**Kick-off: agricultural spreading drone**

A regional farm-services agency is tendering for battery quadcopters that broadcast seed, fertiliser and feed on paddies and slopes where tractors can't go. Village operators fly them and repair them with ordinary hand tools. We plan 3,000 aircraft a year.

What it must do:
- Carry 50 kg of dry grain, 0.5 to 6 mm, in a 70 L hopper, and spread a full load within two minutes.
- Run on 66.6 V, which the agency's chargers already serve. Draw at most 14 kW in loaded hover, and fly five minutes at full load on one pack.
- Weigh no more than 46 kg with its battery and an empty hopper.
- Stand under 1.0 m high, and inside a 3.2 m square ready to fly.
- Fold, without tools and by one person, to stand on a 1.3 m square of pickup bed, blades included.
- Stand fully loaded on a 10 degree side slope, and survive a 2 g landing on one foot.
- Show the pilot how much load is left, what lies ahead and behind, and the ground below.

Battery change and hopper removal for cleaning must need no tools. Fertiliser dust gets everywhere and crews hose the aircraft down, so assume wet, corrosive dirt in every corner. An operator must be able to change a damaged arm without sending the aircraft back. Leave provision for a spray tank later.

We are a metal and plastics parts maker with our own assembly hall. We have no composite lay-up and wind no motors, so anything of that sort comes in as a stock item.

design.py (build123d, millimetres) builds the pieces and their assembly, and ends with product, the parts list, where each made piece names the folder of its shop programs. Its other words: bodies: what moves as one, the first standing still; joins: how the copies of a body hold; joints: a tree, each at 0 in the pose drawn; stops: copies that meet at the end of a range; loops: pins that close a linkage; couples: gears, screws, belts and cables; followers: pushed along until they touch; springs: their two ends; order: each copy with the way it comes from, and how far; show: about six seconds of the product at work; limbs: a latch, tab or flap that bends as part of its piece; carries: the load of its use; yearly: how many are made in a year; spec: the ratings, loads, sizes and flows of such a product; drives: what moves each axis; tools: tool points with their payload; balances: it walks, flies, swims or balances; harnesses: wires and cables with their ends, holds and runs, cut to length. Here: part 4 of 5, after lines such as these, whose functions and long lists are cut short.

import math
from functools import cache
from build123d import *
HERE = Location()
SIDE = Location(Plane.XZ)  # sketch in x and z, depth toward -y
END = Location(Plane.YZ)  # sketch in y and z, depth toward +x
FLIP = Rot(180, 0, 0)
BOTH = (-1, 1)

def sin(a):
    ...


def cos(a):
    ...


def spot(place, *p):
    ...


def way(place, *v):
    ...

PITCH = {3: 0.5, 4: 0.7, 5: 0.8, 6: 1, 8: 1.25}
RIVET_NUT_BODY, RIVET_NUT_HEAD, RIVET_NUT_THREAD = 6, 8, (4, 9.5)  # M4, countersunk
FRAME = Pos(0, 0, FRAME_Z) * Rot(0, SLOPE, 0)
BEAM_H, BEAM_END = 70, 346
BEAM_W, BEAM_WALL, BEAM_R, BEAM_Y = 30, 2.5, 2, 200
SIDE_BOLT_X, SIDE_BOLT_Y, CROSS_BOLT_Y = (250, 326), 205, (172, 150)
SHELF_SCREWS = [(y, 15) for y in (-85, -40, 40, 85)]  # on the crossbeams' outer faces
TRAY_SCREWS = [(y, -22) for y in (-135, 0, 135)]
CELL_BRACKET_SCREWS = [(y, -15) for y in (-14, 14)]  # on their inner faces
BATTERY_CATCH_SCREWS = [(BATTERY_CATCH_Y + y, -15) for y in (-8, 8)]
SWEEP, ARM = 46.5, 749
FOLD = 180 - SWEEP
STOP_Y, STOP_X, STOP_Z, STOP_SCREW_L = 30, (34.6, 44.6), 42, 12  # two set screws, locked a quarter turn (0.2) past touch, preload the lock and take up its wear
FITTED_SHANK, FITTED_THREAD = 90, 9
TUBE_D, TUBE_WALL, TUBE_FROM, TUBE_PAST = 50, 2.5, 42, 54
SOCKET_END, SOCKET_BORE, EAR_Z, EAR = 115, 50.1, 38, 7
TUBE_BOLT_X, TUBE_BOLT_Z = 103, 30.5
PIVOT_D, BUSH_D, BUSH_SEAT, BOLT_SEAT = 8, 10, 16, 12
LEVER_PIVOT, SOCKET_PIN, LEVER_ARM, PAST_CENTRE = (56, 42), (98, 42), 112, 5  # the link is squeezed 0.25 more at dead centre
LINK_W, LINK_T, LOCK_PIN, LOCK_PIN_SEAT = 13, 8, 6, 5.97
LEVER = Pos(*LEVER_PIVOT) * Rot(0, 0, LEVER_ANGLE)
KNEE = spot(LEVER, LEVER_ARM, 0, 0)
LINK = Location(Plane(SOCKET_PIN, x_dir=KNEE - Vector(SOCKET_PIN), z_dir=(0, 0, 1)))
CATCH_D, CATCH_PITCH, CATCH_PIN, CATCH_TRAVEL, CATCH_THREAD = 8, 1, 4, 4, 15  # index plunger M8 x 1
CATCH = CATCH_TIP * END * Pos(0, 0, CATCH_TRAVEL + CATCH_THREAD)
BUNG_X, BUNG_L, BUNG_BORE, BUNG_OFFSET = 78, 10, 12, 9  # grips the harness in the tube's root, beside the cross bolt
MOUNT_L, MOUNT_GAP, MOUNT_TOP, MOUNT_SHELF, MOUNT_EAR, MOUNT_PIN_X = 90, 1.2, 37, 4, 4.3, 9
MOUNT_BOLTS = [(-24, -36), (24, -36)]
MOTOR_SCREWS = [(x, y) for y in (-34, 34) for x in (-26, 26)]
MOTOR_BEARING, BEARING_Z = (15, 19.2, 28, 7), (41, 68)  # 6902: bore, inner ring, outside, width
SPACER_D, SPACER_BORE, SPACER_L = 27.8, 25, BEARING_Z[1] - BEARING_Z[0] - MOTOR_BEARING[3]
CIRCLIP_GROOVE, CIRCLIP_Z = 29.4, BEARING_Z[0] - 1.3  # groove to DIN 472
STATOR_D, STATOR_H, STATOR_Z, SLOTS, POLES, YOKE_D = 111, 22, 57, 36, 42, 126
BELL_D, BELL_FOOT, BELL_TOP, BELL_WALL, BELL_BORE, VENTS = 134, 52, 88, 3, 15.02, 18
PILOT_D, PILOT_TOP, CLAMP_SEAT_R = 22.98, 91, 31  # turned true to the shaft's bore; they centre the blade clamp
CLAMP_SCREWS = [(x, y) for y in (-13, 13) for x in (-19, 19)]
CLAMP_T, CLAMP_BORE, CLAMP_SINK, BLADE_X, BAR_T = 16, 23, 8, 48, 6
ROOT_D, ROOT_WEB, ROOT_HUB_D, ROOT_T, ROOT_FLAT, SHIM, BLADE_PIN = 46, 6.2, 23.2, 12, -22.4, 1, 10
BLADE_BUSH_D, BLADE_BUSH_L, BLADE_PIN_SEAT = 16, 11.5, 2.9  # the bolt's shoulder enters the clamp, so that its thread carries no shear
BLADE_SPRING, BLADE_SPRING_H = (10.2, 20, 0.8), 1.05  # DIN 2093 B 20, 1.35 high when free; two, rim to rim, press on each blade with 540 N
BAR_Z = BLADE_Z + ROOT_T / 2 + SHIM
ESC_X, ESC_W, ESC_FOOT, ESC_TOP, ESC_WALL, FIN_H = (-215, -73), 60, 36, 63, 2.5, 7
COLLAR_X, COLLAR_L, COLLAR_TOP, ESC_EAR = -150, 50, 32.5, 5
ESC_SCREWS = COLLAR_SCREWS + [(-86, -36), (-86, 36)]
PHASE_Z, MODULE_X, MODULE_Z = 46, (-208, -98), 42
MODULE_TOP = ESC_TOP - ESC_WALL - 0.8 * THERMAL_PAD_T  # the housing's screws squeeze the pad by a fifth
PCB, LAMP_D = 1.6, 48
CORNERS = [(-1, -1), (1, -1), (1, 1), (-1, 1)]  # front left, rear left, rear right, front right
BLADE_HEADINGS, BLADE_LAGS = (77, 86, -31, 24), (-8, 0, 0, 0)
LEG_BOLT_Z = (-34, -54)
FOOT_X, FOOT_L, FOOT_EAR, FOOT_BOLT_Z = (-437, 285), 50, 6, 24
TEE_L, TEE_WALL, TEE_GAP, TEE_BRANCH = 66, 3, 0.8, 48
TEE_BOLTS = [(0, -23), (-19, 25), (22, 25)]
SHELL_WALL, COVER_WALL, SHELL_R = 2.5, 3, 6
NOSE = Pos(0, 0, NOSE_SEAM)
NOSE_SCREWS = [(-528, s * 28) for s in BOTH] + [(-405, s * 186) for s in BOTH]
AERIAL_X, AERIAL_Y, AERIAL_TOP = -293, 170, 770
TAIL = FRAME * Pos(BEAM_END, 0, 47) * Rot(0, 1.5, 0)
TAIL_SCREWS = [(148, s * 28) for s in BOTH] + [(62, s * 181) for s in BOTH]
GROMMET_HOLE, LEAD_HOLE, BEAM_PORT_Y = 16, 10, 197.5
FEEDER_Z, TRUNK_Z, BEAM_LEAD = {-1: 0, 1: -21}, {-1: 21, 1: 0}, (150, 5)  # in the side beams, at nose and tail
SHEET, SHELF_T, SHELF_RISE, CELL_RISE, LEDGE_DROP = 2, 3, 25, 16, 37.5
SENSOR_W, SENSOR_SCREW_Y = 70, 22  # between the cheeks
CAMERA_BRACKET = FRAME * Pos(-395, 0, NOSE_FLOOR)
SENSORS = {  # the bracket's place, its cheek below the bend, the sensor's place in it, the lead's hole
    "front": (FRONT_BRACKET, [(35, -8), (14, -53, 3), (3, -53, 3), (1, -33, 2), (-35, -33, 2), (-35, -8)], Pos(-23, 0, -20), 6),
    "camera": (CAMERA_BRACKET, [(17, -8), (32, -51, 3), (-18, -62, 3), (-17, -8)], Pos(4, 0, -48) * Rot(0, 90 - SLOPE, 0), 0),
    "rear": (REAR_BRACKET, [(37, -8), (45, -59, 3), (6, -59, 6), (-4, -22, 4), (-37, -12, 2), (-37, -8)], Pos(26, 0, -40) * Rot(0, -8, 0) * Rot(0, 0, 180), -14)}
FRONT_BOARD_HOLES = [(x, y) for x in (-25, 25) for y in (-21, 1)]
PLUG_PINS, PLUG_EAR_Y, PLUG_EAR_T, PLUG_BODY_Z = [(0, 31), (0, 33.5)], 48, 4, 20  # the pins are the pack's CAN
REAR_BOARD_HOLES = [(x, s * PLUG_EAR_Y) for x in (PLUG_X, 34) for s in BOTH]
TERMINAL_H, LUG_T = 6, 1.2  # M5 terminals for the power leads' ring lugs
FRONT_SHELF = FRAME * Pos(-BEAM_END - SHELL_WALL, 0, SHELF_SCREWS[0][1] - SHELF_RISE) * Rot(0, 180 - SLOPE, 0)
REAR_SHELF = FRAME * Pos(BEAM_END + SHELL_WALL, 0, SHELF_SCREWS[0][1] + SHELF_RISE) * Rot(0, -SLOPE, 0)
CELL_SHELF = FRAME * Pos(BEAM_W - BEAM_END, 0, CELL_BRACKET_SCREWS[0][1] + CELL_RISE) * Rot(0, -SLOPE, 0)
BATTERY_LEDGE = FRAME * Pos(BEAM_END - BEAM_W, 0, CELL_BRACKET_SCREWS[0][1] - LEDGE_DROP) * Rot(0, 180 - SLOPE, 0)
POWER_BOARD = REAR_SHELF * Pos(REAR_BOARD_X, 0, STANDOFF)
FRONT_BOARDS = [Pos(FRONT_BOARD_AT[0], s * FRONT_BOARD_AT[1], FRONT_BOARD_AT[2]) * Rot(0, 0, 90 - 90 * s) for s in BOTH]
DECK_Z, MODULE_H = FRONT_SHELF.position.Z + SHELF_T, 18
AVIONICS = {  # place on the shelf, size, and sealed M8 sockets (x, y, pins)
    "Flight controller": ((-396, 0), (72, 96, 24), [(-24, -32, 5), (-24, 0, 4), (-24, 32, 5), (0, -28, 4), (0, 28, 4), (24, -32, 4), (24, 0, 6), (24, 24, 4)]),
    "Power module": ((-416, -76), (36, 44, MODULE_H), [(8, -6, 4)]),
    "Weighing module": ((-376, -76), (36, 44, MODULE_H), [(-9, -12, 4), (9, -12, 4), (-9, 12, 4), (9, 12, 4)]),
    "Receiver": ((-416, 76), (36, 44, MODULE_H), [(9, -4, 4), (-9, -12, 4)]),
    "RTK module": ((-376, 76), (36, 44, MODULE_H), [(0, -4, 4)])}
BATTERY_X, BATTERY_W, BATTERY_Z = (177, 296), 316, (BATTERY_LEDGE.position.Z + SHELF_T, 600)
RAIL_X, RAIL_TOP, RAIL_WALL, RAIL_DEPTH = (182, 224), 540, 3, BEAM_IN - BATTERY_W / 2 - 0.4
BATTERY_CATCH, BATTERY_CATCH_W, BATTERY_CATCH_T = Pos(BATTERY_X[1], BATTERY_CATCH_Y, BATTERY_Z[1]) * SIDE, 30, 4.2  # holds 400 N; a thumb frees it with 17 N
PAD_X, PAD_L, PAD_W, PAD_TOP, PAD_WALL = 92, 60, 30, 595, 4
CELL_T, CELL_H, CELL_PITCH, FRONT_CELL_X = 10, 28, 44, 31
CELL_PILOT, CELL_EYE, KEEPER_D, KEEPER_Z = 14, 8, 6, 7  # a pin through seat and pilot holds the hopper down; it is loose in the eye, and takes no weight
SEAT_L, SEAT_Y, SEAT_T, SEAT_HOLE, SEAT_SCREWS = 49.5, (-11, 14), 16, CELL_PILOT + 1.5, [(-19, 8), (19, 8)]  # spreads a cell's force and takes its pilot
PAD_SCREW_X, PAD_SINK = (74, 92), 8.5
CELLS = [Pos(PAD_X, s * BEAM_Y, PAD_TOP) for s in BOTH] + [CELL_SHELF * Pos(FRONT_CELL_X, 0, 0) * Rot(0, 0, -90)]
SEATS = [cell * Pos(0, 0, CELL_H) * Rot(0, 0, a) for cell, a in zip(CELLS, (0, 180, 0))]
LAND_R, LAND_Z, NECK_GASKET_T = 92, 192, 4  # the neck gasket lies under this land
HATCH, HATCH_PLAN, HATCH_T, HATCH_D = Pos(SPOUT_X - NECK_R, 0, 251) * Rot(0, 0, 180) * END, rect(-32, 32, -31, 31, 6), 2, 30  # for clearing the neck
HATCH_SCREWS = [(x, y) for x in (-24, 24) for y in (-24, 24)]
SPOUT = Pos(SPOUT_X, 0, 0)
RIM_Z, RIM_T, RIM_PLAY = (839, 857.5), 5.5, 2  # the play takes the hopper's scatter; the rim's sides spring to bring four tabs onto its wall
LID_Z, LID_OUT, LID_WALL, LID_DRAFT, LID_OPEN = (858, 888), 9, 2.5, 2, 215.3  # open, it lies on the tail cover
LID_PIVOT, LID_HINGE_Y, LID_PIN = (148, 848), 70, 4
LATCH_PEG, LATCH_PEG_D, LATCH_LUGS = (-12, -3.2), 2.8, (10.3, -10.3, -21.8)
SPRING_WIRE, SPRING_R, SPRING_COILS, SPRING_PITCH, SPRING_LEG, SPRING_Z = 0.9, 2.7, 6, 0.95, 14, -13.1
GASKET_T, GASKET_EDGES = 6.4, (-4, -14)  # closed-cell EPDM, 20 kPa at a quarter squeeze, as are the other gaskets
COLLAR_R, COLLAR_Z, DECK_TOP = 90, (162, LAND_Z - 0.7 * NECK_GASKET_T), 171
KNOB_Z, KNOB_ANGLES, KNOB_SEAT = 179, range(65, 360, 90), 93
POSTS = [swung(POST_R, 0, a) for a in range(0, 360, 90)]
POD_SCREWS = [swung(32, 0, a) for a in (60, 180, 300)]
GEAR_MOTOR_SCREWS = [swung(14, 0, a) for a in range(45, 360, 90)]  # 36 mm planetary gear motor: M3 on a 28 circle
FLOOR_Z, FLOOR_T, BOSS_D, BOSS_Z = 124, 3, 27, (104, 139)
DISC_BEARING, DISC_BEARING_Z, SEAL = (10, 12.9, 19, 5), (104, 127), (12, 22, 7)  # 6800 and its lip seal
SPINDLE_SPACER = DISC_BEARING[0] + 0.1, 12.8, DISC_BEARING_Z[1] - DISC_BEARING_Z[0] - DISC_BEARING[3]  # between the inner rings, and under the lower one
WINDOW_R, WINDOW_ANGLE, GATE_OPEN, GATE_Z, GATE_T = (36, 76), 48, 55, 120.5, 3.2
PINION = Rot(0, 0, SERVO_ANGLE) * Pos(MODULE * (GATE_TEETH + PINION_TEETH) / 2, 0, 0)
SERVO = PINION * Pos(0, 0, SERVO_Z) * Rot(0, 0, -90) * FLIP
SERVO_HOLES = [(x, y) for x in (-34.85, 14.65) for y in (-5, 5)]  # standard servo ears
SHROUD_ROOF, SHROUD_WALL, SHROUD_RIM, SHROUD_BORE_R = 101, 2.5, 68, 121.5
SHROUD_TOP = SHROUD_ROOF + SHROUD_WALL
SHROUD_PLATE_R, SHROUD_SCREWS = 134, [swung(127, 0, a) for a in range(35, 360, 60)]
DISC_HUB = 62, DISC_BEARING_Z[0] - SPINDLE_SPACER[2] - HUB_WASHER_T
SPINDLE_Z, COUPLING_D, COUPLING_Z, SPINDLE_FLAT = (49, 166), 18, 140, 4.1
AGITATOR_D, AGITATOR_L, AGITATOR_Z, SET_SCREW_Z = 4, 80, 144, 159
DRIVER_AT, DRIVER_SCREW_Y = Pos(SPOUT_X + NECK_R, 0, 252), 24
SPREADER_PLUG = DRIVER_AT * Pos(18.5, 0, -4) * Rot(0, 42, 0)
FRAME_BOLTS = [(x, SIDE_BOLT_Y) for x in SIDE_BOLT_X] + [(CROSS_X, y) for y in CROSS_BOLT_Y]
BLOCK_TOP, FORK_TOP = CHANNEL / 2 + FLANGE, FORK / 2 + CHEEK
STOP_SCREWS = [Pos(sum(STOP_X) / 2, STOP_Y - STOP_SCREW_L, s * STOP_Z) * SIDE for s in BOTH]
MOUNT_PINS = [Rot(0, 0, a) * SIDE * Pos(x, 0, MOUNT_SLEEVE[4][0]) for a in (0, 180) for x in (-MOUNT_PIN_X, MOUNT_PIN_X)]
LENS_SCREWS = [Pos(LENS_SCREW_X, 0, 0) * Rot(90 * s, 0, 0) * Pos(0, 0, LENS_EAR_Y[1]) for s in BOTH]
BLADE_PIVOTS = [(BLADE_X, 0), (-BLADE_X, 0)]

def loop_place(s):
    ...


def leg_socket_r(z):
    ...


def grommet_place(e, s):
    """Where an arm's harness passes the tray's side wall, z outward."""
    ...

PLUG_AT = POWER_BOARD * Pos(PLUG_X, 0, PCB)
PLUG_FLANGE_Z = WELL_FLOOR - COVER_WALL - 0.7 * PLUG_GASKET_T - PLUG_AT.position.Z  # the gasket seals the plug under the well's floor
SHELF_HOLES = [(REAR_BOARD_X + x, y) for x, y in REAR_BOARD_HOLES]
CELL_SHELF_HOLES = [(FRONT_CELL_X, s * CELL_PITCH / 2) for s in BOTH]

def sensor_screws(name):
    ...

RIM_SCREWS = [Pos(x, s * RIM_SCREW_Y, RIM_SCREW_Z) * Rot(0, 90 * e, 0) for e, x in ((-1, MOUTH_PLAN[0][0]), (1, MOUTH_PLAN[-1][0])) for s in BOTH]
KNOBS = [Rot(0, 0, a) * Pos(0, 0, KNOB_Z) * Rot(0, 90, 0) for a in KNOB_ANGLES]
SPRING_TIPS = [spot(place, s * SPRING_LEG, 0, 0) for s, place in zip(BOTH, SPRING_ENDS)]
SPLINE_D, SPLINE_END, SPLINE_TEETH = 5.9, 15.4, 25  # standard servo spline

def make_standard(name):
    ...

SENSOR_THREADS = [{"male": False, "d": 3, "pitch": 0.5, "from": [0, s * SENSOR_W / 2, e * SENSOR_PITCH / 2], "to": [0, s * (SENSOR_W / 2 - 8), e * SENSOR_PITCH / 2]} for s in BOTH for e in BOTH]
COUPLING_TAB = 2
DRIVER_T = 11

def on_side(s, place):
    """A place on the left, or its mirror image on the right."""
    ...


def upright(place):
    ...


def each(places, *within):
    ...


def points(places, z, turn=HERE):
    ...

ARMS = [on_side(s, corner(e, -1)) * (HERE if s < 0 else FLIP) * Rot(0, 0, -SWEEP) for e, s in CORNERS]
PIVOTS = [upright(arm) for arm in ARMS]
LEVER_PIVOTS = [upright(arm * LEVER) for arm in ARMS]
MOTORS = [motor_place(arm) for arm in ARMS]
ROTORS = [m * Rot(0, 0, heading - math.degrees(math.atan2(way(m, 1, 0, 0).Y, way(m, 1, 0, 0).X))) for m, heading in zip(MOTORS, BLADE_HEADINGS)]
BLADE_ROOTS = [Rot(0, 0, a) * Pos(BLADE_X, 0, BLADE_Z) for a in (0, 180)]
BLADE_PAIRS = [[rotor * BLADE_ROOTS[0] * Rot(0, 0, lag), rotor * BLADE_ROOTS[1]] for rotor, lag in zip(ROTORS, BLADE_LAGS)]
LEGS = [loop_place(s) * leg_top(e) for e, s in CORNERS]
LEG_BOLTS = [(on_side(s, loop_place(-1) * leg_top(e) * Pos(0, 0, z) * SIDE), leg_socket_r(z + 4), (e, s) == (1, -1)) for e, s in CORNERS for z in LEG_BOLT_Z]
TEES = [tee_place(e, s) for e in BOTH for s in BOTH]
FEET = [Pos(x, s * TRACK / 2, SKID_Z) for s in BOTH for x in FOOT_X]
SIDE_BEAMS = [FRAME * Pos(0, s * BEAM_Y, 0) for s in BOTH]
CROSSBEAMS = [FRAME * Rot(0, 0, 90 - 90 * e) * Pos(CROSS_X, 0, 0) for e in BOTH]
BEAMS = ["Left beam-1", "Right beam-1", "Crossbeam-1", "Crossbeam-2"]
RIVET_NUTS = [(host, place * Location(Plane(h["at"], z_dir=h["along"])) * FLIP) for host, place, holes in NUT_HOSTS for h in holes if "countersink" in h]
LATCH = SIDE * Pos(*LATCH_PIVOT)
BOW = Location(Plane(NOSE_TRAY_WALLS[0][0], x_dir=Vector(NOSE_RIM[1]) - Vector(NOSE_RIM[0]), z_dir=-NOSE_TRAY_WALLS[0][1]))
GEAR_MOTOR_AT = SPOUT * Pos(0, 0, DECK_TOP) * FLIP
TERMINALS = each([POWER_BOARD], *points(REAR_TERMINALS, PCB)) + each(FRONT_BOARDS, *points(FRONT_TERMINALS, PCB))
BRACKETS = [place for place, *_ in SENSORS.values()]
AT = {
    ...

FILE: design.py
    "Battery ledge": [BATTERY_LEDGE],
    "Ledge screw": each([CROSSBEAMS[1] * END], *points(CELL_BRACKET_SCREWS, -BEAM_W / 2 - SHELF_T, FLIP)),
    "Battery catch": [BATTERY_CATCH],
    "Catch screw": each([CROSSBEAMS[1] * END], *points(BATTERY_CATCH_SCREWS, 0.07 - BEAM_W / 2 - BATTERY_CATCH_T, FLIP)),
    "Hose clip": [SIDE_BEAMS[0] * Pos(152, -6, -BEAM_H / 2)],
    "Weighing pad": CELLS[:2],
    "Pad screw": [FRAME * Pos(x, s * BEAM_Y, BEAM_H / 2 + PAD_WALL) for s in BOTH for x in PAD_SCREW_X],
    "Cell bracket": [CELL_SHELF],
    "Cell bracket screw": each([CROSSBEAMS[0] * Rot(0, 0, 180) * END], *points(CELL_BRACKET_SCREWS, BEAM_W / 2 + SHELF_T)),
    "Load cell": CELLS,
    "Cell screw": each(CELLS, *[Pos(s * CELL_PITCH / 2, 0, CELL_T) for s in BOTH]),
    "Cell nut": each([CELL_SHELF], *points(CELL_SHELF_HOLES, -SHELF_T, FLIP)),
    "Front left leg socket": LEGS[:1],
    "Rear left leg socket": LEGS[1:2],
    "Rear right leg socket": LEGS[2:3],
    "Front right leg socket": LEGS[3:],
    "Landing loop": [loop_place(s) for s in BOTH],
    "Leg bolt": [p * Pos(0, 0, r) for p, r, _ in LEG_BOLTS],
    "Leg nut": [p * FLIP * Pos(0, 0, leg_socket_r(LEG_BOLT_Z[0] + 6) + COUPLING_TAB if tab else r) for p, r, tab in LEG_BOLTS],
    "Hose coupling": LEGS[1:2],
    "Tee half A": TEES,
    "Tee half B": TEES,
    "Tee bolt": each(TEES, *points(TEE_BOLTS, TEE_WALL + 1)),
    "Tee nut": each(TEES, *points(TEE_BOLTS, -TEE_WALL - 1, FLIP)),
    "Crossbar": [Pos(p.position.X, 0, p.position.Z) * SIDE for p in TEES[::2]],
    "Foot": FEET,
    "Foot bolt": [p * Rot(0, 0, 180 * (p.position.Y > 0)) * SIDE * Pos(0, FOOT_BOLT_Z, FOOT_EAR) for p in FEET],
    "Foot nut": [p * Rot(0, 0, 180 * (p.position.Y < 0)) * SIDE * Pos(0, FOOT_BOLT_Z, FOOT_EAR) for p in FEET],
    "Arm socket": ARMS,
    "Stop screw": each(ARMS, *STOP_SCREWS),
    "Pivot bush": each(PIVOTS, Pos(0, 0, EAR_Z), FLIP * Pos(0, 0, EAR_Z)),
    "Pivot bolt": each(PIVOTS, FLIP * Pos(0, 0, FORK_TOP)),
    "Pivot nut": each(PIVOTS, Pos(0, 0, FORK_TOP)),
    "Lock lever": each(ARMS, LEVER),
    "Lever bolt": each(LEVER_PIVOTS, FLIP * Pos(0, 0, FORK_TOP)),
    "Lever nut": each(LEVER_PIVOTS, Pos(0, 0, FORK_TOP)),
    "Lock link": each(ARMS, LINK),
    "Lock catch": each(ARMS, LEVER * CATCH),
    "Catch pin": each(ARMS, LEVER * CATCH),
    "Short pin": each(ARMS, LINK * Pos(0, 0, -10)),
    "Long pin": each(ARMS, Pos(KNEE) * Pos(0, 0, -15)),
    "Arm tube": each(MOTORS, Pos(-ARM, 0, 0)),
    "Cable bung": each(ARMS, Pos(BUNG_X, 0, 0) * END),
    "Tube bolt": each(PIVOTS, Pos(TUBE_BOLT_X, 0, TUBE_BOLT_Z)),
    "Tube nut": each(PIVOTS, Pos(TUBE_BOLT_X, 0, -TUBE_BOLT_Z) * FLIP),
    "Motor mount": MOTORS,
    "Mount pin": each(MOTORS, *MOUNT_PINS),
    "Mount bolt": each(each(MOTORS, SIDE), *points(MOUNT_BOLTS, MOUNT_EAR)),
    "Mount nut": each(each(MOTORS, SIDE), *points(MOUNT_BOLTS, -MOUNT_EAR, FLIP)),
    "Motor base": MOTORS,
    "Motor screw": each(MOTORS, *points(MOTOR_SCREWS, MOUNT_TOP - MOUNT_SHELF - 0.07, FLIP)),
    "Motor bearing outer": each(MOTORS, *[Pos(0, 0, z) for z in BEARING_Z]),
    "Motor bearing inner": each(MOTORS, *[Pos(0, 0, z) for z in BEARING_Z]),
    "Bearing spacer": each(MOTORS, Pos(0, 0, BEARING_Z[1] - SPACER_L)),
    "Shaft spacer": each(MOTORS, Pos(0, 0, BEARING_Z[1] - SPACER_L)),

    "Bearing circlip": each(MOTORS, Pos(0, 0, CIRCLIP_Z)),
    "Stator": MOTORS,
    "Winding": MOTORS,
    "Motor shaft": ROTORS,
    "Magnet ring": ROTORS,
    "Motor bell": ROTORS,
    "Shaft washer": each(ROTORS, Pos(0, 0, PILOT_TOP)),
    "Shaft screw": each(ROTORS, Pos(0, 0, PILOT_TOP + 1.6)),
    "Blade clamp": each(ROTORS, Pos(0, 0, BELL_TOP)),
    "Clamp screw": each(ROTORS, *points(CLAMP_SCREWS, BELL_TOP + CLAMP_T - CLAMP_SINK)),
    "Blade CCW": BLADE_PAIRS[0] + BLADE_PAIRS[2],
    "Blade CW": BLADE_PAIRS[1] + BLADE_PAIRS[3],
    "Blade bush": each(ROTORS, *BLADE_ROOTS),
    "Blade washer": each(each(ROTORS, *BLADE_ROOTS), Pos(0, 0, -ROOT_T / 2 - SHIM), Pos(0, 0, ROOT_T / 2)),
    "Clamp bar": each(ROTORS, Pos(0, 0, BAR_Z)),
    "Blade spring": each(each(ROTORS, *points(BLADE_PIVOTS, BAR_Z + BAR_T + BLADE_SPRING_H)), FLIP, HERE),
    "Blade bolt": each(ROTORS, *points(BLADE_PIVOTS, BELL_TOP + CLAMP_T - BLADE_PIN_SEAT)),
    "Arm collar": MOTORS,
    "Controller base": MOTORS,
    "Controller housing": MOTORS,
    "Motor controller": MOTORS,
    "Thermal pad": each(MOTORS, Pos(sum(MODULE_X) / 2, 0, MODULE_TOP)),
    "Controller screw": each(MOTORS, *points(ESC_SCREWS, ESC_FOOT + ESC_EAR)),
    "Lamp board": each(MOTORS, END * Pos(0, 0, TUBE_PAST)),
    "Lamp lens": each(MOTORS, END),
    "Lens screw": each(MOTORS, *LENS_SCREWS),
    "Nose tray": [HERE],
    "Tail tray": [TAIL],
    "Tray screw": each(each(CROSSBEAMS, END), *points(TRAY_SCREWS, BEAM_W / 2 - BEAM_WALL, FLIP)),
    "Grommet": [grommet_place(*c) for c in CORNERS] + [FRAME * Pos(e * BEAM_END, s * BEAM_PORT_Y, FEEDER_Z[e]) * Rot(0, -90 * e, 0) for e, s in CORNERS],
    "Lead grommet": [place * Pos(lead, 0, 0) * FLIP for place, *_, lead in SENSORS.values()] + [SIDE_BEAMS[1] * Pos(*BEAM_LEAD, -BEAM_H / 2) * FLIP],
    "Shelf": [FRONT_SHELF, REAR_SHELF],
    "Shelf screw": each(each(CROSSBEAMS, END), *points(SHELF_SCREWS, BEAM_W / 2 - BEAM_WALL, FLIP)),
    "Front power board": FRONT_BOARDS,
    "Front board screw": each(FRONT_BOARDS, *points(FRONT_BOARD_HOLES, PCB)),
    "Rear power board": [POWER_BOARD],
    "Standoff": each([REAR_SHELF], *points(SHELF_HOLES, 0)),
    "Rear board screw": each([POWER_BOARD], *points(REAR_BOARD_HOLES[2:], PCB)),
    "Power terminal": TERMINALS,
    "Lug screw": each(TERMINALS, Pos(0, 0, TERMINAL_H + LUG_T)),
    "Battery plug": [PLUG_AT],
    "Plug screw": each([POWER_BOARD], *points(REAR_BOARD_HOLES[:2], PCB + PLUG_EAR_T)),
    "Plug gasket": [PLUG_AT * Pos(0, 0, PLUG_FLANGE_Z)],
    "Battery": [HERE],
    "Battery socket": [PLUG_AT],
    **{name: [Pos(*at, DECK_Z)] for name, (at, *_) in AVIONICS.items()},
    "Front radar bracket": BRACKETS[:1],
    "Camera bracket": BRACKETS[1:2],
    "Rear radar bracket": BRACKETS[2:],
    "Bracket screw": each(BRACKETS, *[Pos(0, s * SENSOR_SCREW_Y, -SHEET) * FLIP for s in BOTH]),
    "Bracket nut": each(BRACKETS, *[Pos(0, s * SENSOR_SCREW_Y, SHELL_WALL) for s in BOTH]),
    "Radar": [SENSORS[name][0] * SENSORS[name][2] for name in ("front", "rear")],
    "Camera": [CAMERA_BRACKET * SENSORS["camera"][2]],
    "Sensor screw": [on_side(s, SENSORS[name][0] * SIDE * p) for name in SENSORS for s in BOTH for p in points(sensor_screws(name), SENSOR_W / 2 + SHEET)],
    "Nose cover": [HERE],
    "Aerial": [Pos(AERIAL_X, s * AERIAL_Y, AERIAL_TOP - COVER_WALL) for s in BOTH],
    "Link aerial": [on_side(-s, BOW * Pos(85, 0, SHELL_WALL)) * Rot(0, 0, 90 - 90 * s) * Pos(0, -40, 0) for s in BOTH],
    "Tail cover": [HERE],
    "Cover screw": each([NOSE], *points(NOSE_SCREWS, SHELL_WALL)) + each([TAIL], *points(TAIL_SCREWS, SHELL_WALL)),
    "Hopper": [HERE],
    "Hopper seat": SEATS,
    "Seat screw": each(SEATS, *points(SEAT_SCREWS, 0, FLIP)),
    "Hopper pin": each(CELLS, Pos(SEAT_L / 2, 0, CELL_H + KEEPER_Z) * END),
    "Neck hatch": [HATCH],
    "Hatch screw": each([HATCH], *points(HATCH_SCREWS, HATCH_T)),
    "Neck gasket": [SPOUT * Pos(0, 0, LAND_Z - NECK_GASKET_T)],
    "Hopper rim": [HERE],
    "Rim screw": each(RIM_SCREWS, Pos(0, 0, RIM_T - 0.05)),
    "Lid": [HERE],
    "Lid gasket": [Pos(0, 0, LID_Z[1] - LID_WALL - GASKET_T)],
    "Lid pin": [on_side(s, Pos(LID_PIVOT[0], 7 - LID_HINGE_Y, LID_PIVOT[1]) * SIDE) for s in BOTH],
    "Lid latch": [LATCH],
    "Latch pin": [LATCH * Pos(0, 0, LATCH_LUGS[-1] - 2)],
    "Latch spring": [LATCH * Pos(0, 0, SPRING_Z)],
    "Spreader collar": [SPOUT],
    "Collar insert": each(each([SPOUT], *KNOBS), Pos(0, 0, KNOB_SEAT)),
    "Thumb screw": each(each([SPOUT], *KNOBS), Pos(0, 0, KNOB_SEAT)),
    "Gearbox": [GEAR_MOTOR_AT],
    "Gear motor": [GEAR_MOTOR_AT],
    "Gear motor shaft": [GEAR_MOTOR_AT],
    "Gear motor screw": each([SPOUT], *points(GEAR_MOTOR_SCREWS, DECK_TOP - 3, FLIP)),
    "Motor pod": [SPOUT],
    "Pod thermal pad": [SPOUT],
    "Pod screw": each([SPOUT], *points(POD_SCREWS, DECK_TOP + 2.5)),
    "Spindle": [SPOUT],
    "Spindle spacer": [SPOUT * Pos(0, 0, z - SPINDLE_SPACER[2]) for z in DISC_BEARING_Z],
    "Set screw": [SPOUT * Pos(COUPLING_D / 2, 0, SET_SCREW_Z) * END],
    "Agitator": [SPOUT * Pos(0, 0, AGITATOR_Z) * SIDE],
    "Spreader housing": [SPOUT],
    "Disc bearing outer": [SPOUT * Pos(0, 0, z) for z in DISC_BEARING_Z],
    "Disc bearing inner": [SPOUT * Pos(0, 0, z) for z in DISC_BEARING_Z],
    "Lip seal": [SPOUT * Pos(0, 0, BOSS_Z[1] - SEAL[2])],
    "Housing screw": each([SPOUT], *points(POSTS, COLLAR_Z[0] + 3)),
    "Gate servo": [SPOUT * SERVO],
    "Gate servo output": [SPOUT * SERVO],
    "Servo screw": each([SPOUT * SERVO], *points(SERVO_HOLES, 0, FLIP)),
    "Gate pinion": [SPOUT * PINION],
    "Pinion screw": [SPOUT * PINION * Pos(0, 0, GATE_Z) * FLIP],
    "Gate": [SPOUT],
    "Shroud plate": [SPOUT],
    "Plate screw": each([SPOUT], *points(POSTS, SHROUD_ROOF, FLIP)),
    "Shroud": [SPOUT],
    "Shroud screw": each([SPOUT], *points(SHROUD_SCREWS, SHROUD_TOP)),
    "Spreading disc": [SPOUT],
    "Hub washer": [SPOUT * Pos(0, 0, DISC_HUB[1])],
    "Disc washer": [SPOUT * Pos(0, 0, DISC_HUB[0]) * FLIP],
    "Disc nut": [SPOUT * Pos(0, 0, DISC_HUB[0] - 1.6) * FLIP],
    "Spreader controller": [DRIVER_AT],
    "Spreader controller screw": each([DRIVER_AT * END], *[Pos(s * DRIVER_SCREW_Y, 0, DRIVER_T) for s in BOTH]),
    "Spreader plug": [SPREADER_PLUG],
}

# What each piece is

MADE = {
    ("aluminium 6061-T6", "#2c2c2f paint"): ["Left beam", "Right beam", "Crossbeam", "Landing loop", "Crossbar"],
    ("aluminium 6061-T6", "aluminium"): ["Bearing spacer", "Shaft spacer", "Spindle spacer", "Frame sleeve"],
    ("aluminium 6063-T6", "#2c2c2f paint"): ["Weighing pad"],
    ("aluminium 7075-T6", "#2c2c2f"): ["Blade clamp", "Clamp bar", "Lock link"],
    ("aluminium 5052-H32", "#2c2c2f paint"): ["Shelf", "Cell bracket", "Battery ledge", "Front radar bracket", "Camera bracket", "Rear radar bracket"],
    ("aluminium 6063-T6", "#f0eeee paint"): ["Hopper seat"],
    ("aluminium 5052-H32", "#f0eeee paint"): ["Neck hatch"],
    ("stainless spring steel 301", "stainless steel"): ["Latch spring"],
    ("aluminium A380", "#242426 paint"): ["Hinge block A", "Hinge block B", "Arm socket", "Lock lever", "Motor mount", "Motor base", "Motor bell", "Controller housing",
                                          "Front left leg socket", "Rear left leg socket", "Rear right leg socket", "Front right leg socket", "Motor pod"],
    ("stainless steel 303", "stainless steel"): ["Motor shaft", "Spindle", "Agitator"],
    ("PA6-GF30", "#29292b plastic"): ["Blade CCW", "Blade CW"],
    ("PA6-GF30", "black plastic"): ["Left stowage clip", "Right stowage clip", "Battery rail", "Battery catch", "Tee half A", "Tee half B", "Arm collar", "Controller base",
                                    "Spreader collar", "Spreader housing", "Shroud plate", "Shroud", "Spreading disc"],
    ("PA6", "black plastic"): ["Gate pinion"],
    ("acetal (POM)", "black plastic"): ["Gate", "Lid latch"],
    ("PP", "#303032 plastic"): ["Lid", "Hopper rim"],
    ("PC-ABS", "#f0eeee plastic"): ["Nose tray", "Tail tray", "Nose cover", "Tail cover"],
    ("HDPE", "#f0eeee plastic"): ["Hopper"],
    ("PC", "clear"): ["Lamp lens"],
    ("rubber EPDM", "black rubber"): ["Foot"],
    ("foam", "black rubber"): ["Lid gasket", "Neck gasket", "Plug gasket"],
    ("FR4", "green plastic"): ["Front power board", "Rear power board"],
    ("FR4", "white plastic"): ["Lamp board"],
}
MATERIAL = {name: material for (material, _), names in MADE.items() for name in names}
STANDARD = {  # stainless against fertiliser; a screw in metal without a lock nut is set with threadlocker
    "Frame bolt": "ISO4762 M5x90", "Leg bolt": "ISO4762 M5x50", "Tube bolt": "ISO4762 M5x70", "Mount bolt": "ISO4762 M5x16", "Clamp screw": "ISO4762 M5x16",
    "Shaft screw": "ISO4762 M6x12", "Motor screw": "ISO4762 M4x14", "Tee bolt": "ISO4762 M4x14",
    "Pivot nut": "ISO10511 M6", "Disc nut": "ISO10511 M8", "Stop screw": f"ISO4026 M5x{STOP_SCREW_L}", "Collar insert": "INSERT M5x5.8",
    "Bracket screw": "ISO7380 M4x10", "Shelf screw": "ISO7380 M4x16", "Lug screw": "ISO7380 M5x8", "Controller screw": "TAPPING 4.2x19",
    **dict.fromkeys(["Set screw", "Mount pin"], "ISO4026 M4x6"),
    **dict.fromkeys(["Pinion screw", "Lens screw"], "ISO7380 M3x6"),
    **dict.fromkeys(["Rail screw", "Cell bracket screw", "Ledge screw", "Tray screw", "Hatch screw"], "ISO7380 M4x12"),
    **dict.fromkeys(["Clip screw", "Catch screw", "Pad screw", "Rim screw"], "ISO7380 M4x14"),
    **dict.fromkeys(["Seat screw", "Plug screw"], "ISO7380 M4x25"),
    **dict.fromkeys(["Cell screw", "Foot bolt", "Rear board screw", "Spreader controller screw"], "ISO7380 M4x20"),
    **dict.fromkeys(["Sensor screw", "Gear motor screw"], "ISO7380 M3x8"),
    **dict.fromkeys(["Cell nut", "Tee nut", "Foot nut", "Bracket nut"], "ISO10511 M4"),
    **dict.fromkeys(["Frame nut", "Leg nut", "Tube nut", "Mount nut", "Lever nut"], "ISO10511 M5"),
    **dict.fromkeys(["Front board screw", "Pod screw", "Shroud screw"], "TAPPING 2.9x9.5"),
    **dict.fromkeys(["Cover screw", "Servo screw"], "TAPPING 3.5x13"),
    **dict.fromkeys(["Housing screw", "Plate screw"], "TAPPING 4.2x16"),
}


def unit(name, material, finish, grams, *threads):
    return {"bought": name, "material": material, "finish": finish, "grams": grams, "threads": list(threads)}


def thread(male, d, start, end):
    return {"male": male, "d": d, "pitch": PITCH.get(d, 1), "from": start, "to": end}


MOTOR_KIT = "frameless outrunner motor 111 x 22, 60 KV, 18S, 3100 W"
GEAR_MOTOR = "brushless motor 36 x 60, 60 V, 230 W, with planetary gearbox 14:1, 1100 rpm, 1.5 N m"  # throws 40 kg a minute
GATE_SERVO = "waterproof servo in the standard case, 270 deg, 7.4 V, 1.2 N m"  # stalls on a stone before the teeth yield
PLUNGER = "index plunger M8x1, pin 4, travel 4, no rest position"  # its own spring holds the pin out with 4 N
PACK = "lithium battery pack 18S, 66.6 V, 24 Ah, 230 A, with switch, fuse, thermistor, protection board on CAN and floating socket"  # sized to the bay; 230 A is steady, and its protection must let 440 A pass for seconds
BOUGHT = {
    "Arm tube": unit("carbon fibre tube 50 x 2.5, cut and drilled", "carbon fibre", "#303033 plastic", 430),
    "Stator": unit(MOTOR_KIT, "electrical steel", "dark grey paint", 560),
    "Winding": unit(MOTOR_KIT, "copper", "copper", 290),
    "Magnet ring": unit(MOTOR_KIT, "steel and NdFeB", "steel", 380),
    "Motor controller": unit("potted field-oriented speed controller, 76 V, 150 A peak, CAN and PWM, 12 V lamp output", "epoxy", "black plastic", 140),
    "Motor bearing outer": {"bought": "BEARING 6902"}, "Motor bearing inner": {"bought": "BEARING 6902"},
    "Disc bearing outer": {"bought": "BEARING 6800"}, "Disc bearing inner": {"bought": "BEARING 6800"},
    "Disc washer": {"bought": "ISO7089 M8"}, "Hub washer": {"bought": "ISO7089 M10"},
    "Bearing circlip": {**unit("bore circlip DIN 472 28 x 1.2, groove 29.4 x 1.3", "spring steel", "blackened spring steel", 1.8), "flexible": True},
    "Blade spring": unit("disc spring DIN 2093 B, 20 x 10.2 x 0.8", "stainless spring steel 301", "stainless steel", 1.5),
    "Blade bush": unit("hardened stainless sleeve, bore 10, outside 16, 11.5 long", "stainless steel 420", "stainless steel", 10.7),
    "Thermal pad": unit("thermal pad 100 x 44 x 2, 3 W/m K, adhesive on one side", "silicone", "grey rubber", 22),
    "Pod thermal pad": unit("thermal pad 113 x 48 x 6, 2 W/m K, adhesive on one side", "silicone", "grey rubber", 70),
    "Rivet nut": unit("countersunk threaded rivet M4, grip 1.5 to 3.5", "stainless steel", "stainless steel", 1.2, thread(False, 4, *[[0, 0, -z] for z in RIVET_NUT_THREAD])),
    **{name: unit(f"ground fitted bolt {d} x {FITTED_SHANK}, M{m}, 12.9, zinc-nickel", "alloy steel 12.9", "zinc steel", grams, thread(True, m, [0, 0, -FITTED_SHANK], [0, 0, -FITTED_SHANK - FITTED_THREAD]))
       for name, d, m, grams in (("Pivot bolt", PIVOT_D, 6, 43), ("Lever bolt", LOCK_PIN, 5, 24))},
    "Short pin": unit("hardened dowel pin 6 m6 x 20, steel, ISO 8734", "hardened steel, 60 HRC", "ground steel", 4.4),
    "Long pin": unit("hardened dowel pin 6 m6 x 30, steel, ISO 8734", "hardened steel, 60 HRC", "ground steel", 6.7),
    "Lid pin": unit("knurled pin 4 x 14", "stainless steel", "stainless steel", 1.4),
    "Latch pin": unit("knurled pin 4 x 36", "stainless steel", "stainless steel", 3.6),
    "Hopper pin": unit("ball detent pin with knob, 6 x 50 grip", "stainless steel", "stainless steel", 20),
    "Shaft washer": unit("large washer M6, 6.4 x 18 x 1.6", "stainless steel", "stainless steel", 3),
    "Blade washer": unit("ptfe washer 10.2 x 25 x 1", "PTFE", "white plastic", 0.9),
    "Blade bolt": unit("shoulder screw 10 x 25, M8, ISO 7379, 12.9", "alloy steel 12.9", "steel", 29.7, thread(True, 8, [0, 0, -2.8], [0, 0, -13])),
    "Pivot bush": unit("flanged composite bush 8 x 10 x 7.5, flange 15", "steel and PTFE", "bronze", 2.5),
    "Thumb screw": unit("star thumb screw M5 x 12", "steel and PA6", "black plastic", 6, thread(True, 5, [0, 0, 0], [0, 0, -12])),
    "Lock catch": unit(PLUNGER, "zinc steel", "zinc steel", 6, {**thread(True, CATCH_D, [0, 0, -1], [0, 0, -CATCH_THREAD]), "pitch": 1}),
    "Catch pin": unit(PLUNGER, "steel pin, blackened, with a pa6 knob", "black", 6),
    "Cable bung": unit("slit cable bung for a 45 bore", "rubber", "black rubber", 16),
    "Standoff": unit("nylon spacer 4.3 x 7 x 10", "PA6", "black plastic", 0.3),
    "Grommet": unit("rubber grommet for a 16 hole", "rubber", "black rubber", 1),
    "Lead grommet": unit("rubber grommet for a 10 hole", "rubber", "black rubber", 0.5),
    "Port grommet": unit("rubber grommet for a 23 hole", "rubber", "black rubber", 1.3),
    "Lip seal": unit("rotary shaft seal 12 x 22 x 7, type A, nbr", "rubber NBR", "black rubber", 4),
    "Battery": unit(PACK, "PC-ABS", "#cfcfd2 plastic", 11140),
    "Battery socket": unit(PACK, "copper and PBT", "black plastic", 60),
    "Battery plug": unit("blade battery connector 300 A, 100 V, with two data pins and screw ears", "brass and PBT", "brass", 95),
    "Power terminal": unit("solder-in screw terminal M5, 85 A", "tinned brass", "tin", 4.5, thread(False, 5, [0, 0, TERMINAL_H], [0, 0, 0])),
    "Flight controller": unit("modular flight controller 12 to 80 V with IMU, compass and barometer, IP67", "aluminium", "dark grey paint", 190),
    "Power module": unit("power module, 80 V in, 12 V 2.5 A out, fused, with voltage sense on CAN, IP67", "aluminium", "black plastic", 55),
    "Weighing module": unit("three-channel weighing module, 12 V, CAN, IP67", "ABS", "black plastic", 35),
    "Receiver": unit("radio and video link receiver 2.4 GHz, two aerials, 12 V, IP67", "ABS", "grey plastic", 30),
    "RTK module": unit("dual-aerial RTK receiver, 12 V, CAN, IP67", "aluminium", "dark grey paint", 45),
    "Link aerial": unit("adhesive dipole aerial 2.4 GHz, 60 x 16 x 4, with lead", "ABS", "black plastic", 6),
    "Hose clip": unit("adhesive hose clip for 8 mm", "PA6", "black plastic", 1.5),
    "Aerial": unit("helical GNSS aerial 28 x 42", "ABS", "black plastic", 20),
    "Radar": unit("obstacle radar 24 GHz, 12 V 3 W, CAN, IP67", "PBT", "#3a3a3d plastic", 85, *SENSOR_THREADS),
    "Camera": unit("pilot's camera with two lamps, 12 V 6 W, IP67", "aluminium", "black plastic", 95, *SENSOR_THREADS),
    "Load cell": unit("tension and compression load cell 50 kg, with eye, IP67", "aluminium", "dark grey paint", 64),
    "Hose coupling": unit("12 mm hose coupling block with tab", "aluminium", "dark grey paint", 70),
    "Gearbox": unit(GEAR_MOTOR, "steel and zinc", "steel", 160, *[thread(False, 3, [x, y, 0], [x, y, -7]) for x, y in GEAR_MOTOR_SCREWS]),
    "Gear motor": unit(GEAR_MOTOR, "zinc steel", "grey zinc steel", 230),
    "Gear motor shaft": unit(GEAR_MOTOR, "steel C45", "steel", 11),
    "Gate servo": unit(GATE_SERVO, "PA6-GF30", "black plastic", 64),
    "Gate servo output": unit(GATE_SERVO, "brass", "brass", 1.2, thread(False, 3, [0, 0, SPLINE_END], [0, 0, SPLINE_END - 6])),
    "Spreader controller": unit("potted spreader controller, 80 V in, brushless 250 W and 7.4 V servo out, CAN", "epoxy", "black plastic", 60,
                                thread(False, 12, *[spot(DRIVER_AT.inverse() * SPREADER_PLUG, 0, 0, z) for z in (0, -8)])),
    "Spreader plug": unit("M12 plug, 4 poles, 250 V 4 A", "PA6", "black plastic", 20, thread(True, 12, [0, 0, 0], [0, 0, -7])),
}


def standard(name):
    return [place * make_standard(STANDARD[name]) for place in AT[name]]


def copies(name, part):
    return [place * part for place in AT[name]]


def named(*names):
    return [f"{name}-{n + 1}" for name in names for n in range(len(AT[name]))]


def of_arm(k, *names):
    """Those copies that belong to arm k, 1 to 4."""
    return [copy for name in names for n, copy in enumerate(named(name)) if n * 4 // len(AT[name]) == k - 1]


def blades(k):
    return [f"Blade {'CCW' if k % 2 else 'CW'}-{(k - 1) // 2 * 2 + n}" for n in (1, 2)]


def place_of(copy):
    name, _, n = copy.rpartition("-")
    return AT[name][int(n) - 1]


# Bodies, joins and joints

FOUR = (1, 2, 3, 4)
BLADE_SWING, LATCH_SWING, KNEE_SWING, STOW_SPLAY, HOOK_SWING = (-125.5, 149.5), 40, 139, 24, 3.8
CLIP_NAMES = named("Left stowage clip") + named("Right stowage clip")[::-1]


def hinge(name, on, moves, place, **more):
    return {"name": name, "type": "hinge", "on": on, "moves": moves, "at": place.position, "axis": way(place, 0, 0, 1), **more}


def slide(*joint, **more):
    return {**hinge(*joint, **more), "type": "slide"}


def stowed(k):
    """Blades side by side, trailing along the arm and a little outboard of it."""
    side = way(MOTORS[k - 1].inverse() * ARMS[k - 1], -cos(STOW_SPLAY), sin(STOW_SPLAY), 0)
    clamp = way(MOTORS[k - 1].inverse() * ROTORS[k - 1], 0, 1, 0)
    turn = math.degrees(math.atan2(side.Y, side.X) - math.atan2(clamp.Y, clamp.X))
    return {f"blade {k}a": 90 - BLADE_LAGS[k - 1], f"blade {k}b": -90, f"rotor {k}": round((turn + 180) % 360 - 180)}


BODIES = {"frame": [], "lid": named("Lid", "Lid gasket"), "latch": ["Lid latch-1"], "battery": named("Battery", "Battery socket"),
          "gate": ["Gate-1"], "pinion": named("Gate pinion", "Gate servo output", "Pinion screw"),
          "disc": named("Spindle", "Gear motor shaft", "Set screw", "Agitator", "Disc bearing inner", "Spindle spacer", "Hub washer", "Spreading disc", "Disc washer", "Disc nut")}
JOINTS = [
    hinge("disc", "frame", "disc", SPOUT * Pos(0, 0, FLOOR_Z)),
    hinge("gate", "frame", "gate", SPOUT * Pos(0, 0, GATE_Z), range=[0, GATE_OPEN]),
    hinge("gate servo", "frame", "pinion", SPOUT * PINION * Pos(0, 0, GATE_Z)),
    hinge("latch", "frame", "latch", LATCH, range=[0, LATCH_SWING], holds_by=["Lid latch-1", "Lid-1"]),
    hinge("lid", "frame", "lid", SIDE * Pos(*LID_PIVOT) * FLIP, range=[0, LID_OPEN], after={"latch": 30}, holds_by="hand"),
    slide("battery", "frame", "battery", Pos(sum(RAIL_X) / 2, 0, BATTERY_Z[0]), range=[0, 100], comes_out=True, after={"hook": HOOK_SWING}, holds_by="hand")]
STOPS = [{"joint": "lid", "at": LID_OPEN, "between": ["Lid-1", "Tail cover-1"]}, {"joint": "latch", "at": LATCH_SWING, "between": ["Lid latch-1", "Hopper rim-1"]},
         {"joint": "battery", "at": 0, "between": ["Battery-1", "Battery ledge-1"]}]
SPRINGS = [{"copy": "Latch spring-1", **{key: [body, spot(AT["Latch spring"][0], *tip)] for key, body, tip in zip(("from", "to"), ("latch", "frame"), SPRING_TIPS)}}]
LOOPS = []
DRIVES = [{"joint": "disc", "by": ["Gearbox-1", "Gear motor shaft-1"], "rated": 1.5, "peak": 2.5, "speed": 6600},
          {"joint": "gate", "by": ["Gate servo-1", "Gate servo output-1"], "rated": 1.5, "peak": 4.6, "speed": 80}]
JOINS = [
    *[[nut, host, "crimp"] for nut, (host, _) in zip(named("Rivet nut"), RIVET_NUTS)],  # upset behind the wall with a pulling tool
    *[[f"Tee half {half}-{n + 1}", f"Landing loop-{n % 2 + 1}", "clamp"] for n in range(4) for half in "AB"],  # the halves clamp the crossbar too
    *[[f"Foot-{n + 1}", f"Landing loop-{n // 2 + 1}", "clamp"] for n in range(4)],
    *[[f"{name}-1", "Shelf-1", "glue"] for name in AVIONICS],  # double-sided foam tape
    *[[aerial, "Nose cover-1", "glue"] for aerial in named("Aerial")],
    *[[pin, seat, "snap"] for pin, seat in zip(named("Hopper pin"), named("Hopper seat"))],
    *[[aerial, "Nose tray-1", "glue"] for aerial in named("Link aerial")], ["Hose clip-1", "Left beam-1", "glue"], ["Plug gasket-1", "Battery plug-1", "press"],
    *[[sleeve, beam, "press"] for sleeve, beam in zip(named("Frame sleeve"), [BEAMS[s > 0 if y == SIDE_BOLT_Y else 2 + (e > 0)] for e, s in CORNERS for _, y in FRAME_BOLTS])],
    *[[terminal, board, "solder"] for terminal, board in zip(named("Power terminal"), 8 * named("Rear power board") + sorted(4 * named("Front power board")))],
    *[[part, "Spreader housing-1", "press"] for part in named("Disc bearing outer", "Lip seal")],
    *[[part, "Spindle-1", "press"] for part in named("Disc bearing inner", "Agitator")],
    *[[insert, "Spreader collar-1", "press"] for insert in named("Collar insert")],  # knurled, and pressed in hot
    *[[pin, "Hopper rim-1", "press"] for pin in named("Lid pin", "Latch pin")],
    ["Battery plug-1", "Rear power board-1", "solder"], ["Pod thermal pad-1", "Gear motor-1", "glue"], ["Lid gasket-1", "Lid-1", "press"], ["Neck gasket-1", "Hopper-1", "press"]]

for k, arm, block in zip(FOUR, ARMS, named("Hinge block A", "Hinge block B")):
    BODIES[f"arm {k}"] = of_arm(k, "Arm socket", "Stop screw", "Pivot bush", "Short pin", "Arm tube", "Tube bolt", "Tube nut", "Motor mount", "Mount pin", "Mount bolt", "Mount nut", "Motor base", "Motor screw",
                                "Motor bearing outer", "Bearing spacer", "Bearing circlip", "Stator", "Winding", "Arm collar", "Controller base", "Controller housing", "Motor controller",
                                "Thermal pad", "Controller screw", "Lamp board", "Lamp lens", "Lens screw", "Cable bung")
    BODIES[f"lever {k}"], BODIES[f"link {k}"], BODIES[f"catch {k}"] = of_arm(k, "Lock lever", "Long pin", "Lock catch"), of_arm(k, "Lock link"), of_arm(k, "Catch pin")
    BODIES[f"rotor {k}"] = of_arm(k, "Motor bell", "Motor shaft", "Motor bearing inner", "Shaft spacer", "Magnet ring", "Shaft washer", "Shaft screw", "Blade clamp", "Clamp screw",
                                  "Blade washer", "Clamp bar", "Blade spring", "Blade bolt")
    JOINTS += [hinge(f"fold {k}", "frame", f"arm {k}", arm * FLIP, range=[-0.4, FOLD]),
               hinge(f"lever {k}", "frame", f"lever {k}", arm * LEVER),
               slide(f"catch {k}", f"lever {k}", f"catch {k}", arm * LEVER * CATCH, range=[0, CATCH_TRAVEL], holds_by=of_arm(k, "Catch pin", "Lock catch")),
               hinge(f"knee {k}", f"lever {k}", f"link {k}", arm * Pos(KNEE), range=[0, KNEE_SWING], after={**stowed(k), f"catch {k}": CATCH_TRAVEL}, holds_by=of_arm(k, "Catch pin", "Lock link")),
               hinge(f"rotor {k}", f"arm {k}", f"rotor {k}", MOTORS[k - 1] * Pos(0, 0, STATOR_Z))]
    for side, blade, bush, washer, lag in zip("ab", blades(k), of_arm(k, "Blade bush"), of_arm(k, "Blade washer")[1::2], (BLADE_LAGS[k - 1], 0)):
        BODIES[f"blade {k}{side}"] = [blade, bush]
        JOINS.append([bush, blade, "press"])
        JOINTS.append(hinge(f"blade {k}{side}", f"rotor {k}", f"blade {k}{side}", place_of(blade), range=sorted(a * (-1) ** (k + 1) - lag for a in BLADE_SWING), holds_by=[washer, blade]))
    LOOPS.append({"between": [f"link {k}", f"arm {k}"], "at": spot(arm, *SOCKET_PIN), "axis": way(arm, 0, 0, 1)})
    STOPS.append({"joint": f"fold {k}", "at": 0, "between": [f"Stop screw-{2 * k}", block]})
    DRIVES.append({"joint": f"rotor {k}", "by": [f"Stator-{k}", f"Magnet ring-{k}"], "rated": 11, "peak": 24, "speed": 24000})
    JOINS += [*[[part, f"Arm socket-{k}", "press"] for part in of_arm(k, "Pivot bush", "Short pin")],
              [*of_arm(k, "Arm socket", "Arm tube"), "glue"], [*of_arm(k, "Cable bung", "Arm tube"), "press"],
              [*of_arm(k, "Motor mount", "Arm tube"), "clamp"],  # the arm collar and the controller base clamp the tube too
              *[[part, f"Motor base-{k}", "press"] for part in of_arm(k, "Motor bearing outer")],
              *[[part, f"Motor shaft-{k}", "press"] for part in of_arm(k, "Motor bearing inner")],
              [*of_arm(k, "Long pin", "Lock lever"), "press"], [*of_arm(k, "Stator", "Motor base"), "glue"], *[[part, f"Motor bell-{k}", "glue"] for part in of_arm(k, "Magnet ring", "Motor shaft")],
              *[[part, f"Motor controller-{k}", "glue"] for part in of_arm(k, "Controller base", "Thermal pad")], [*of_arm(k, "Lamp board", "Lamp lens"), "glue"]]

JAWS = [{"name": f"jaw {k}", "of": clip, "box": [[-10, -95, -45], [90, 95, 0]], "at": spot(place_of(clip), 35, s * 20, 0), "axis": way(place_of(clip), -s, 0, 0), "range": [0, 11]}
        for k, (_, s), clip in zip(FOUR, CORNERS, CLIP_NAMES)]
HOOK = {"name": "hook", "of": "Battery catch-1", "box": [[-10, -105, -20], [20, 30, 20]], "at": spot(BATTERY_CATCH, 10, -105, 0), "axis": (0, 1, 0), "range": [0, HOOK_SWING]}
STOWED, FOLDED = {joint: angle for k in FOUR for joint, angle in stowed(k).items()}, {f"knee {k}": KNEE_SWING for k in FOUR}
STOWED |= {f"catch {k}": CATCH_TRAVEL for k in FOUR}
SHOW = [
    {"move": STOWED, "seconds": 0.6}, {"move": FOLDED, "seconds": 1.2}, {"move": dict.fromkeys(FOLDED, 0), "seconds": 1.2}, {"move": dict.fromkeys(STOWED, 0), "seconds": 0.6},
    {"move": {"hook": HOOK_SWING}, "seconds": 0.1}, {"move": {"battery": 100}, "seconds": 0.3}, {"move": {"battery": 0}, "seconds": 0.3}, {"move": {"hook": 0}, "seconds": 0.1},
    {"move": {"latch": 30}, "seconds": 0.2}, {"move": {"lid": 110}, "seconds": 0.5}, {"move": {"lid": 0}, "seconds": 0.5}, {"move": {"latch": 0}, "seconds": 0.2},
    {"move": {**{f"rotor {k}": 1440 * (-1) ** (k + 1) for k in FOUR}, "disc": 1080, "gate": GATE_OPEN}, "seconds": 3, "steady": True}]

# Order of assembly

UP, DOWN, OUT, IN = (0, 0, 1), (0, 0, -1), (1, 0, 0), (-1, 0, 0)


def put(some, side=UP, travel=None):
    """A step for each copy, which comes from that side of its own frame; a screw comes along its length."""
    def length(copy):
        size = STANDARD.get(copy.rpartition("-")[0], "")
        return float(size.rpartition("x")[2]) + 2 if "x" in size else 12

    return [{"put": [copy], "from": way(place_of(copy), *side), "travel": travel or length(copy)} for copy in some]


def group(name, steps, side, travel):
    return [{"group": name, "steps": steps}, {"put": [f"@{name}"], "from": side, "travel": travel}]


def nuts_in(*hosts):
    return put([nut for nut, (host, _) in zip(named("Rivet nut"), RIVET_NUTS) if host in hosts])


def with_nuts(host, *path):
    """A piece gets its rivet nuts on the bench, and then comes in along the path."""
    return [{"group": f"riveted {host}", "steps": put([host]) + nuts_in(host)}, {"put": [f"@riveted {host}"], "path": list(path)}]


def bearing(kind, n, side, travel):
    return [{"put": [f"{kind} bearing outer-{n}", f"{kind} bearing inner-{n}"], "from": way(AT[f"{kind} bearing outer"][n - 1], *side), "travel": travel}]

def arm_order(k):
    def my(*names):
        return of_arm(k, *names)

    up = way(MOTORS[k - 1], *UP)
    motor = (put(my("Motor base")) + bearing("Motor", 2 * k, DOWN, 45) + put(my("Bearing spacer", "Shaft spacer"), DOWN, 40) + bearing("Motor", 2 * k - 1, DOWN, 20)
             + put(my("Bearing circlip"), DOWN) + [{"put": my("Stator", "Winding"), "from": up, "travel": 45}] + put(my("Motor shaft"), DOWN, 60)
             + [{"put": [f"@bell {k}"], "from": up, "travel": 45}] + put(my("Shaft washer", "Shaft screw", "Blade clamp", "Clamp screw")))
    socket = put(my("Arm socket", "Pivot bush")) + put(my("Stop screw"), DOWN) + put(my("Lock link"), (0, 1, 0), 30) + put(my("Short pin"))
    arm = (put(my("Arm tube")) + put(my("Motor mount"), OUT, 110) + put(my("Mount pin", "Mount bolt", "Mount nut")) + [{"put": [f"@motor {k}"], "from": up, "travel": 20}] + put(my("Motor screw"))
           + put(my("Arm collar"), DOWN, 70) + put(my("Controller base"), UP, 30) + put(my("Motor controller", "Thermal pad", "Controller housing"), UP, 60) + put(my("Controller screw", "Lamp board"))
           + put(my("Lamp lens"), UP, 30) + put(my("Lens screw")) + put(my("Cable bung"), DOWN, 50)
           + [{"put": [f"@socket {k}"], "from": way(ARMS[k - 1], *IN), "travel": 80}] + put(my("Tube bolt", "Tube nut")))
    return [{"group": f"bell {k}", "steps": put(my("Motor bell")) + put(my("Magnet ring"), DOWN, 35)},
            {"group": f"motor {k}", "steps": motor}, {"group": f"socket {k}", "steps": socket},
            *group(f"arm {k}", arm, way(ARMS[k - 1], *OUT), 110), *put(my("Pivot bolt", "Pivot nut")),
            *put(my("Lock lever"), (0, 1, 0), 25), *put(my("Lever bolt", "Lever nut", "Long pin")),
            {"put": my("Lock catch", "Catch pin"), "from": way(AT["Lock catch"][k - 1], *UP), "travel": 25}]


def blade_order(k):
    washers, up = of_arm(k, "Blade washer"), way(MOTORS[k - 1], *UP)
    bushed = [step for blade, bush in zip(blades(k), of_arm(k, "Blade bush")) for step in group(f"bushed {blade}", put([blade, bush]), up, 20)]
    springs = [{"put": [spring], "from": up, "travel": 12} for spring in of_arm(k, "Blade spring")]
    return put(washers[::2]) + bushed + put(washers[1::2] + of_arm(k, "Clamp bar")) + springs + put(of_arm(k, "Blade bolt"), UP, 45)


def skid_order(n, sockets):
    bolts, nuts = (named(name)[4 * n - 4:4 * n] for name in ("Leg bolt", "Leg nut"))
    steps = put([f"Landing loop-{n}"]) + [{"put": [foot], "along": f"Landing loop-{n}"} for foot in named("Foot")[2 * n - 2:2 * n]]
    steps += put(named(*sockets), UP, 80) + put(bolts) + put(named("Hose coupling") if n == 1 else [], (0, 1, 0), 40) + put(nuts)
    return group(f"skid {n}", steps, way(FRAME, *DOWN), 60)


SPREADER_ORDER = (
    put(named("Spreader collar", "Collar insert")) + [{"put": named("Gearbox", "Gear motor", "Gear motor shaft"), "from": UP, "travel": 50}] + put(named("Gear motor screw"))
    + put(named("Pod thermal pad", "Motor pod"), UP, 120)
    + put(named("Pod screw")) + put(["Spindle-1"], DOWN, 30) + put(["Set screw-1"]) + put(["Agitator-1"], UP, 90) + [{"put": ["@spreader housing"], "from": DOWN, "travel": 120}]
    + put(named("Housing screw")) + put(named("Gate", "Shroud plate"), DOWN, 80) + put(named("Plate screw")) + put(["Spindle spacer-1", "Hub washer-1", "Spreading disc-1"], DOWN, 60)
    + put(named("Disc washer", "Disc nut"), UP, 20) + put(["Shroud-1"], DOWN, 80) + put(named("Shroud screw")))
HOUSING_ORDER = (
    put(["Spreader housing-1"]) + bearing("Disc", 1, DOWN, 15) + put(["Spindle spacer-2"], UP, 45) + bearing("Disc", 2, UP, 45) + put(["Lip seal-1"], UP, 40)
    + [{"put": named("Gate servo", "Gate servo output"), "from": UP, "travel": 50}] + put(named("Servo screw")) + put(["Gate pinion-1"], DOWN, 30) + put(["Pinion screw-1"]))
HOPPER_ORDER = (
    put(["Hopper-1"]) + nuts_in("Hopper-1") + put(["Hopper rim-1"], UP, 70) + put(named("Rim screw", "Neck hatch", "Hatch screw")) + put(["Spreader controller-1"], (1, 0, -1), 30)
    + put(named("Hopper seat", "Neck gasket"), DOWN, 30) + put(named("Spreader controller screw", "Seat screw"))
    + [{"put": ["@lid"], "from": UP, "travel": 50}] + put(named("Lid pin")) + put(["Lid latch-1"], IN, 30) + put(["Latch spring-1"], (-1, -1.2, 0), 12) + put(["Latch pin-1"], UP, 40))
ORDER = [
    *put(["Left beam-1"]), *[{"put": [beam], "from": (0, 1, 0), "travel": 60} for beam in named("Crossbeam", "Right beam")],
    *nuts_in(*BEAMS), *put(named("Frame sleeve"), UP, BEAM_H + 2), *put(named("Hinge block A"), (0, -1, 0), 90), *put(named("Hinge block B"), (0, 1, 0), 90),
    *skid_order(1, ["Front left leg socket", "Rear left leg socket"]), *skid_order(2, ["Front right leg socket", "Rear right leg socket"]),
    *put(named("Frame bolt", "Frame nut", "Foot bolt", "Foot nut")),
    *[{"put": [half], "from": way(TEES[n], 0, 0, side), "travel": 30} for n in range(4) for half, side in ((f"Tee half A-{n + 1}", 1), (f"Tee half B-{n + 1}", -1)) if way(TEES[n], 0, 0, side).Z < 0],
    *[{"put": [bar], "from": way(upright(tee), *UP), "travel": 30} for bar, tee in zip(named("Crossbar"), TEES[::2])],
    *[{"put": [half], "from": way(TEES[n], 0, 0, side), "travel": 30} for n in range(4) for half, side in ((f"Tee half A-{n + 1}", 1), (f"Tee half B-{n + 1}", -1)) if way(TEES[n], 0, 0, side).Z > 0],
    *put(named("Tee bolt", "Tee nut")),
    *put(named("Left stowage clip"), (0, -1, 0), 20), *put(named("Right stowage clip"), (0, 1, 0), 20),
    *put(named("Clip screw", "Battery rail", "Rail screw", "Weighing pad", "Pad screw")), *put(["Hose clip-1"], DOWN),
    *with_nuts("Nose tray-1", way(FRAME, -80, 0, 0)), *with_nuts("Tail tray-1", way(FRAME, 80, 0, 0)), *put(named("Tray screw"), UP, 45),
    *put(named("Grommet"), DOWN), *put(named("Lead grommet", "Link aerial")),
    *put(named("Front radar bracket", "Camera bracket", "Rear radar bracket"), DOWN), *put(named("Bracket screw", "Bracket nut")),
    *put(named("Radar"), IN, 40), *put(["Camera-1"], OUT, 30), *put(named("Sensor screw")),
    *[step for n in (1, 2) for step in group(f"front board {n}", put([f"Front power board-{n}", *named("Power terminal")[4 + 4 * n:8 + 4 * n]]), UP, 150)], *put(named("Front board screw")),
    *with_nuts("Shelf-1", (-14, 0, 0), (0, 0, 200)), *with_nuts("Shelf-2", (14, 0, 0), (0, 0, 200)), *put(named("Shelf screw"), UP, 48),
    *put(named("Cell bracket", "Battery ledge"), OUT), *put(["Battery catch-1"], IN), *put(named("Cell bracket screw", "Ledge screw", "Catch screw", "Load cell", "Cell screw", "Cell nut", "Standoff")),
    *group("rear board", put(named("Rear power board", "Battery plug") + named("Power terminal")[:8]) + put(["Plug gasket-1"], UP, 25), UP, 20), *put(named("Rear board screw", "Plug screw", *AVIONICS)),
    *put(named("Port grommet")), *[step for k in FOUR for step in arm_order(k)], *put(named("Lug screw")),
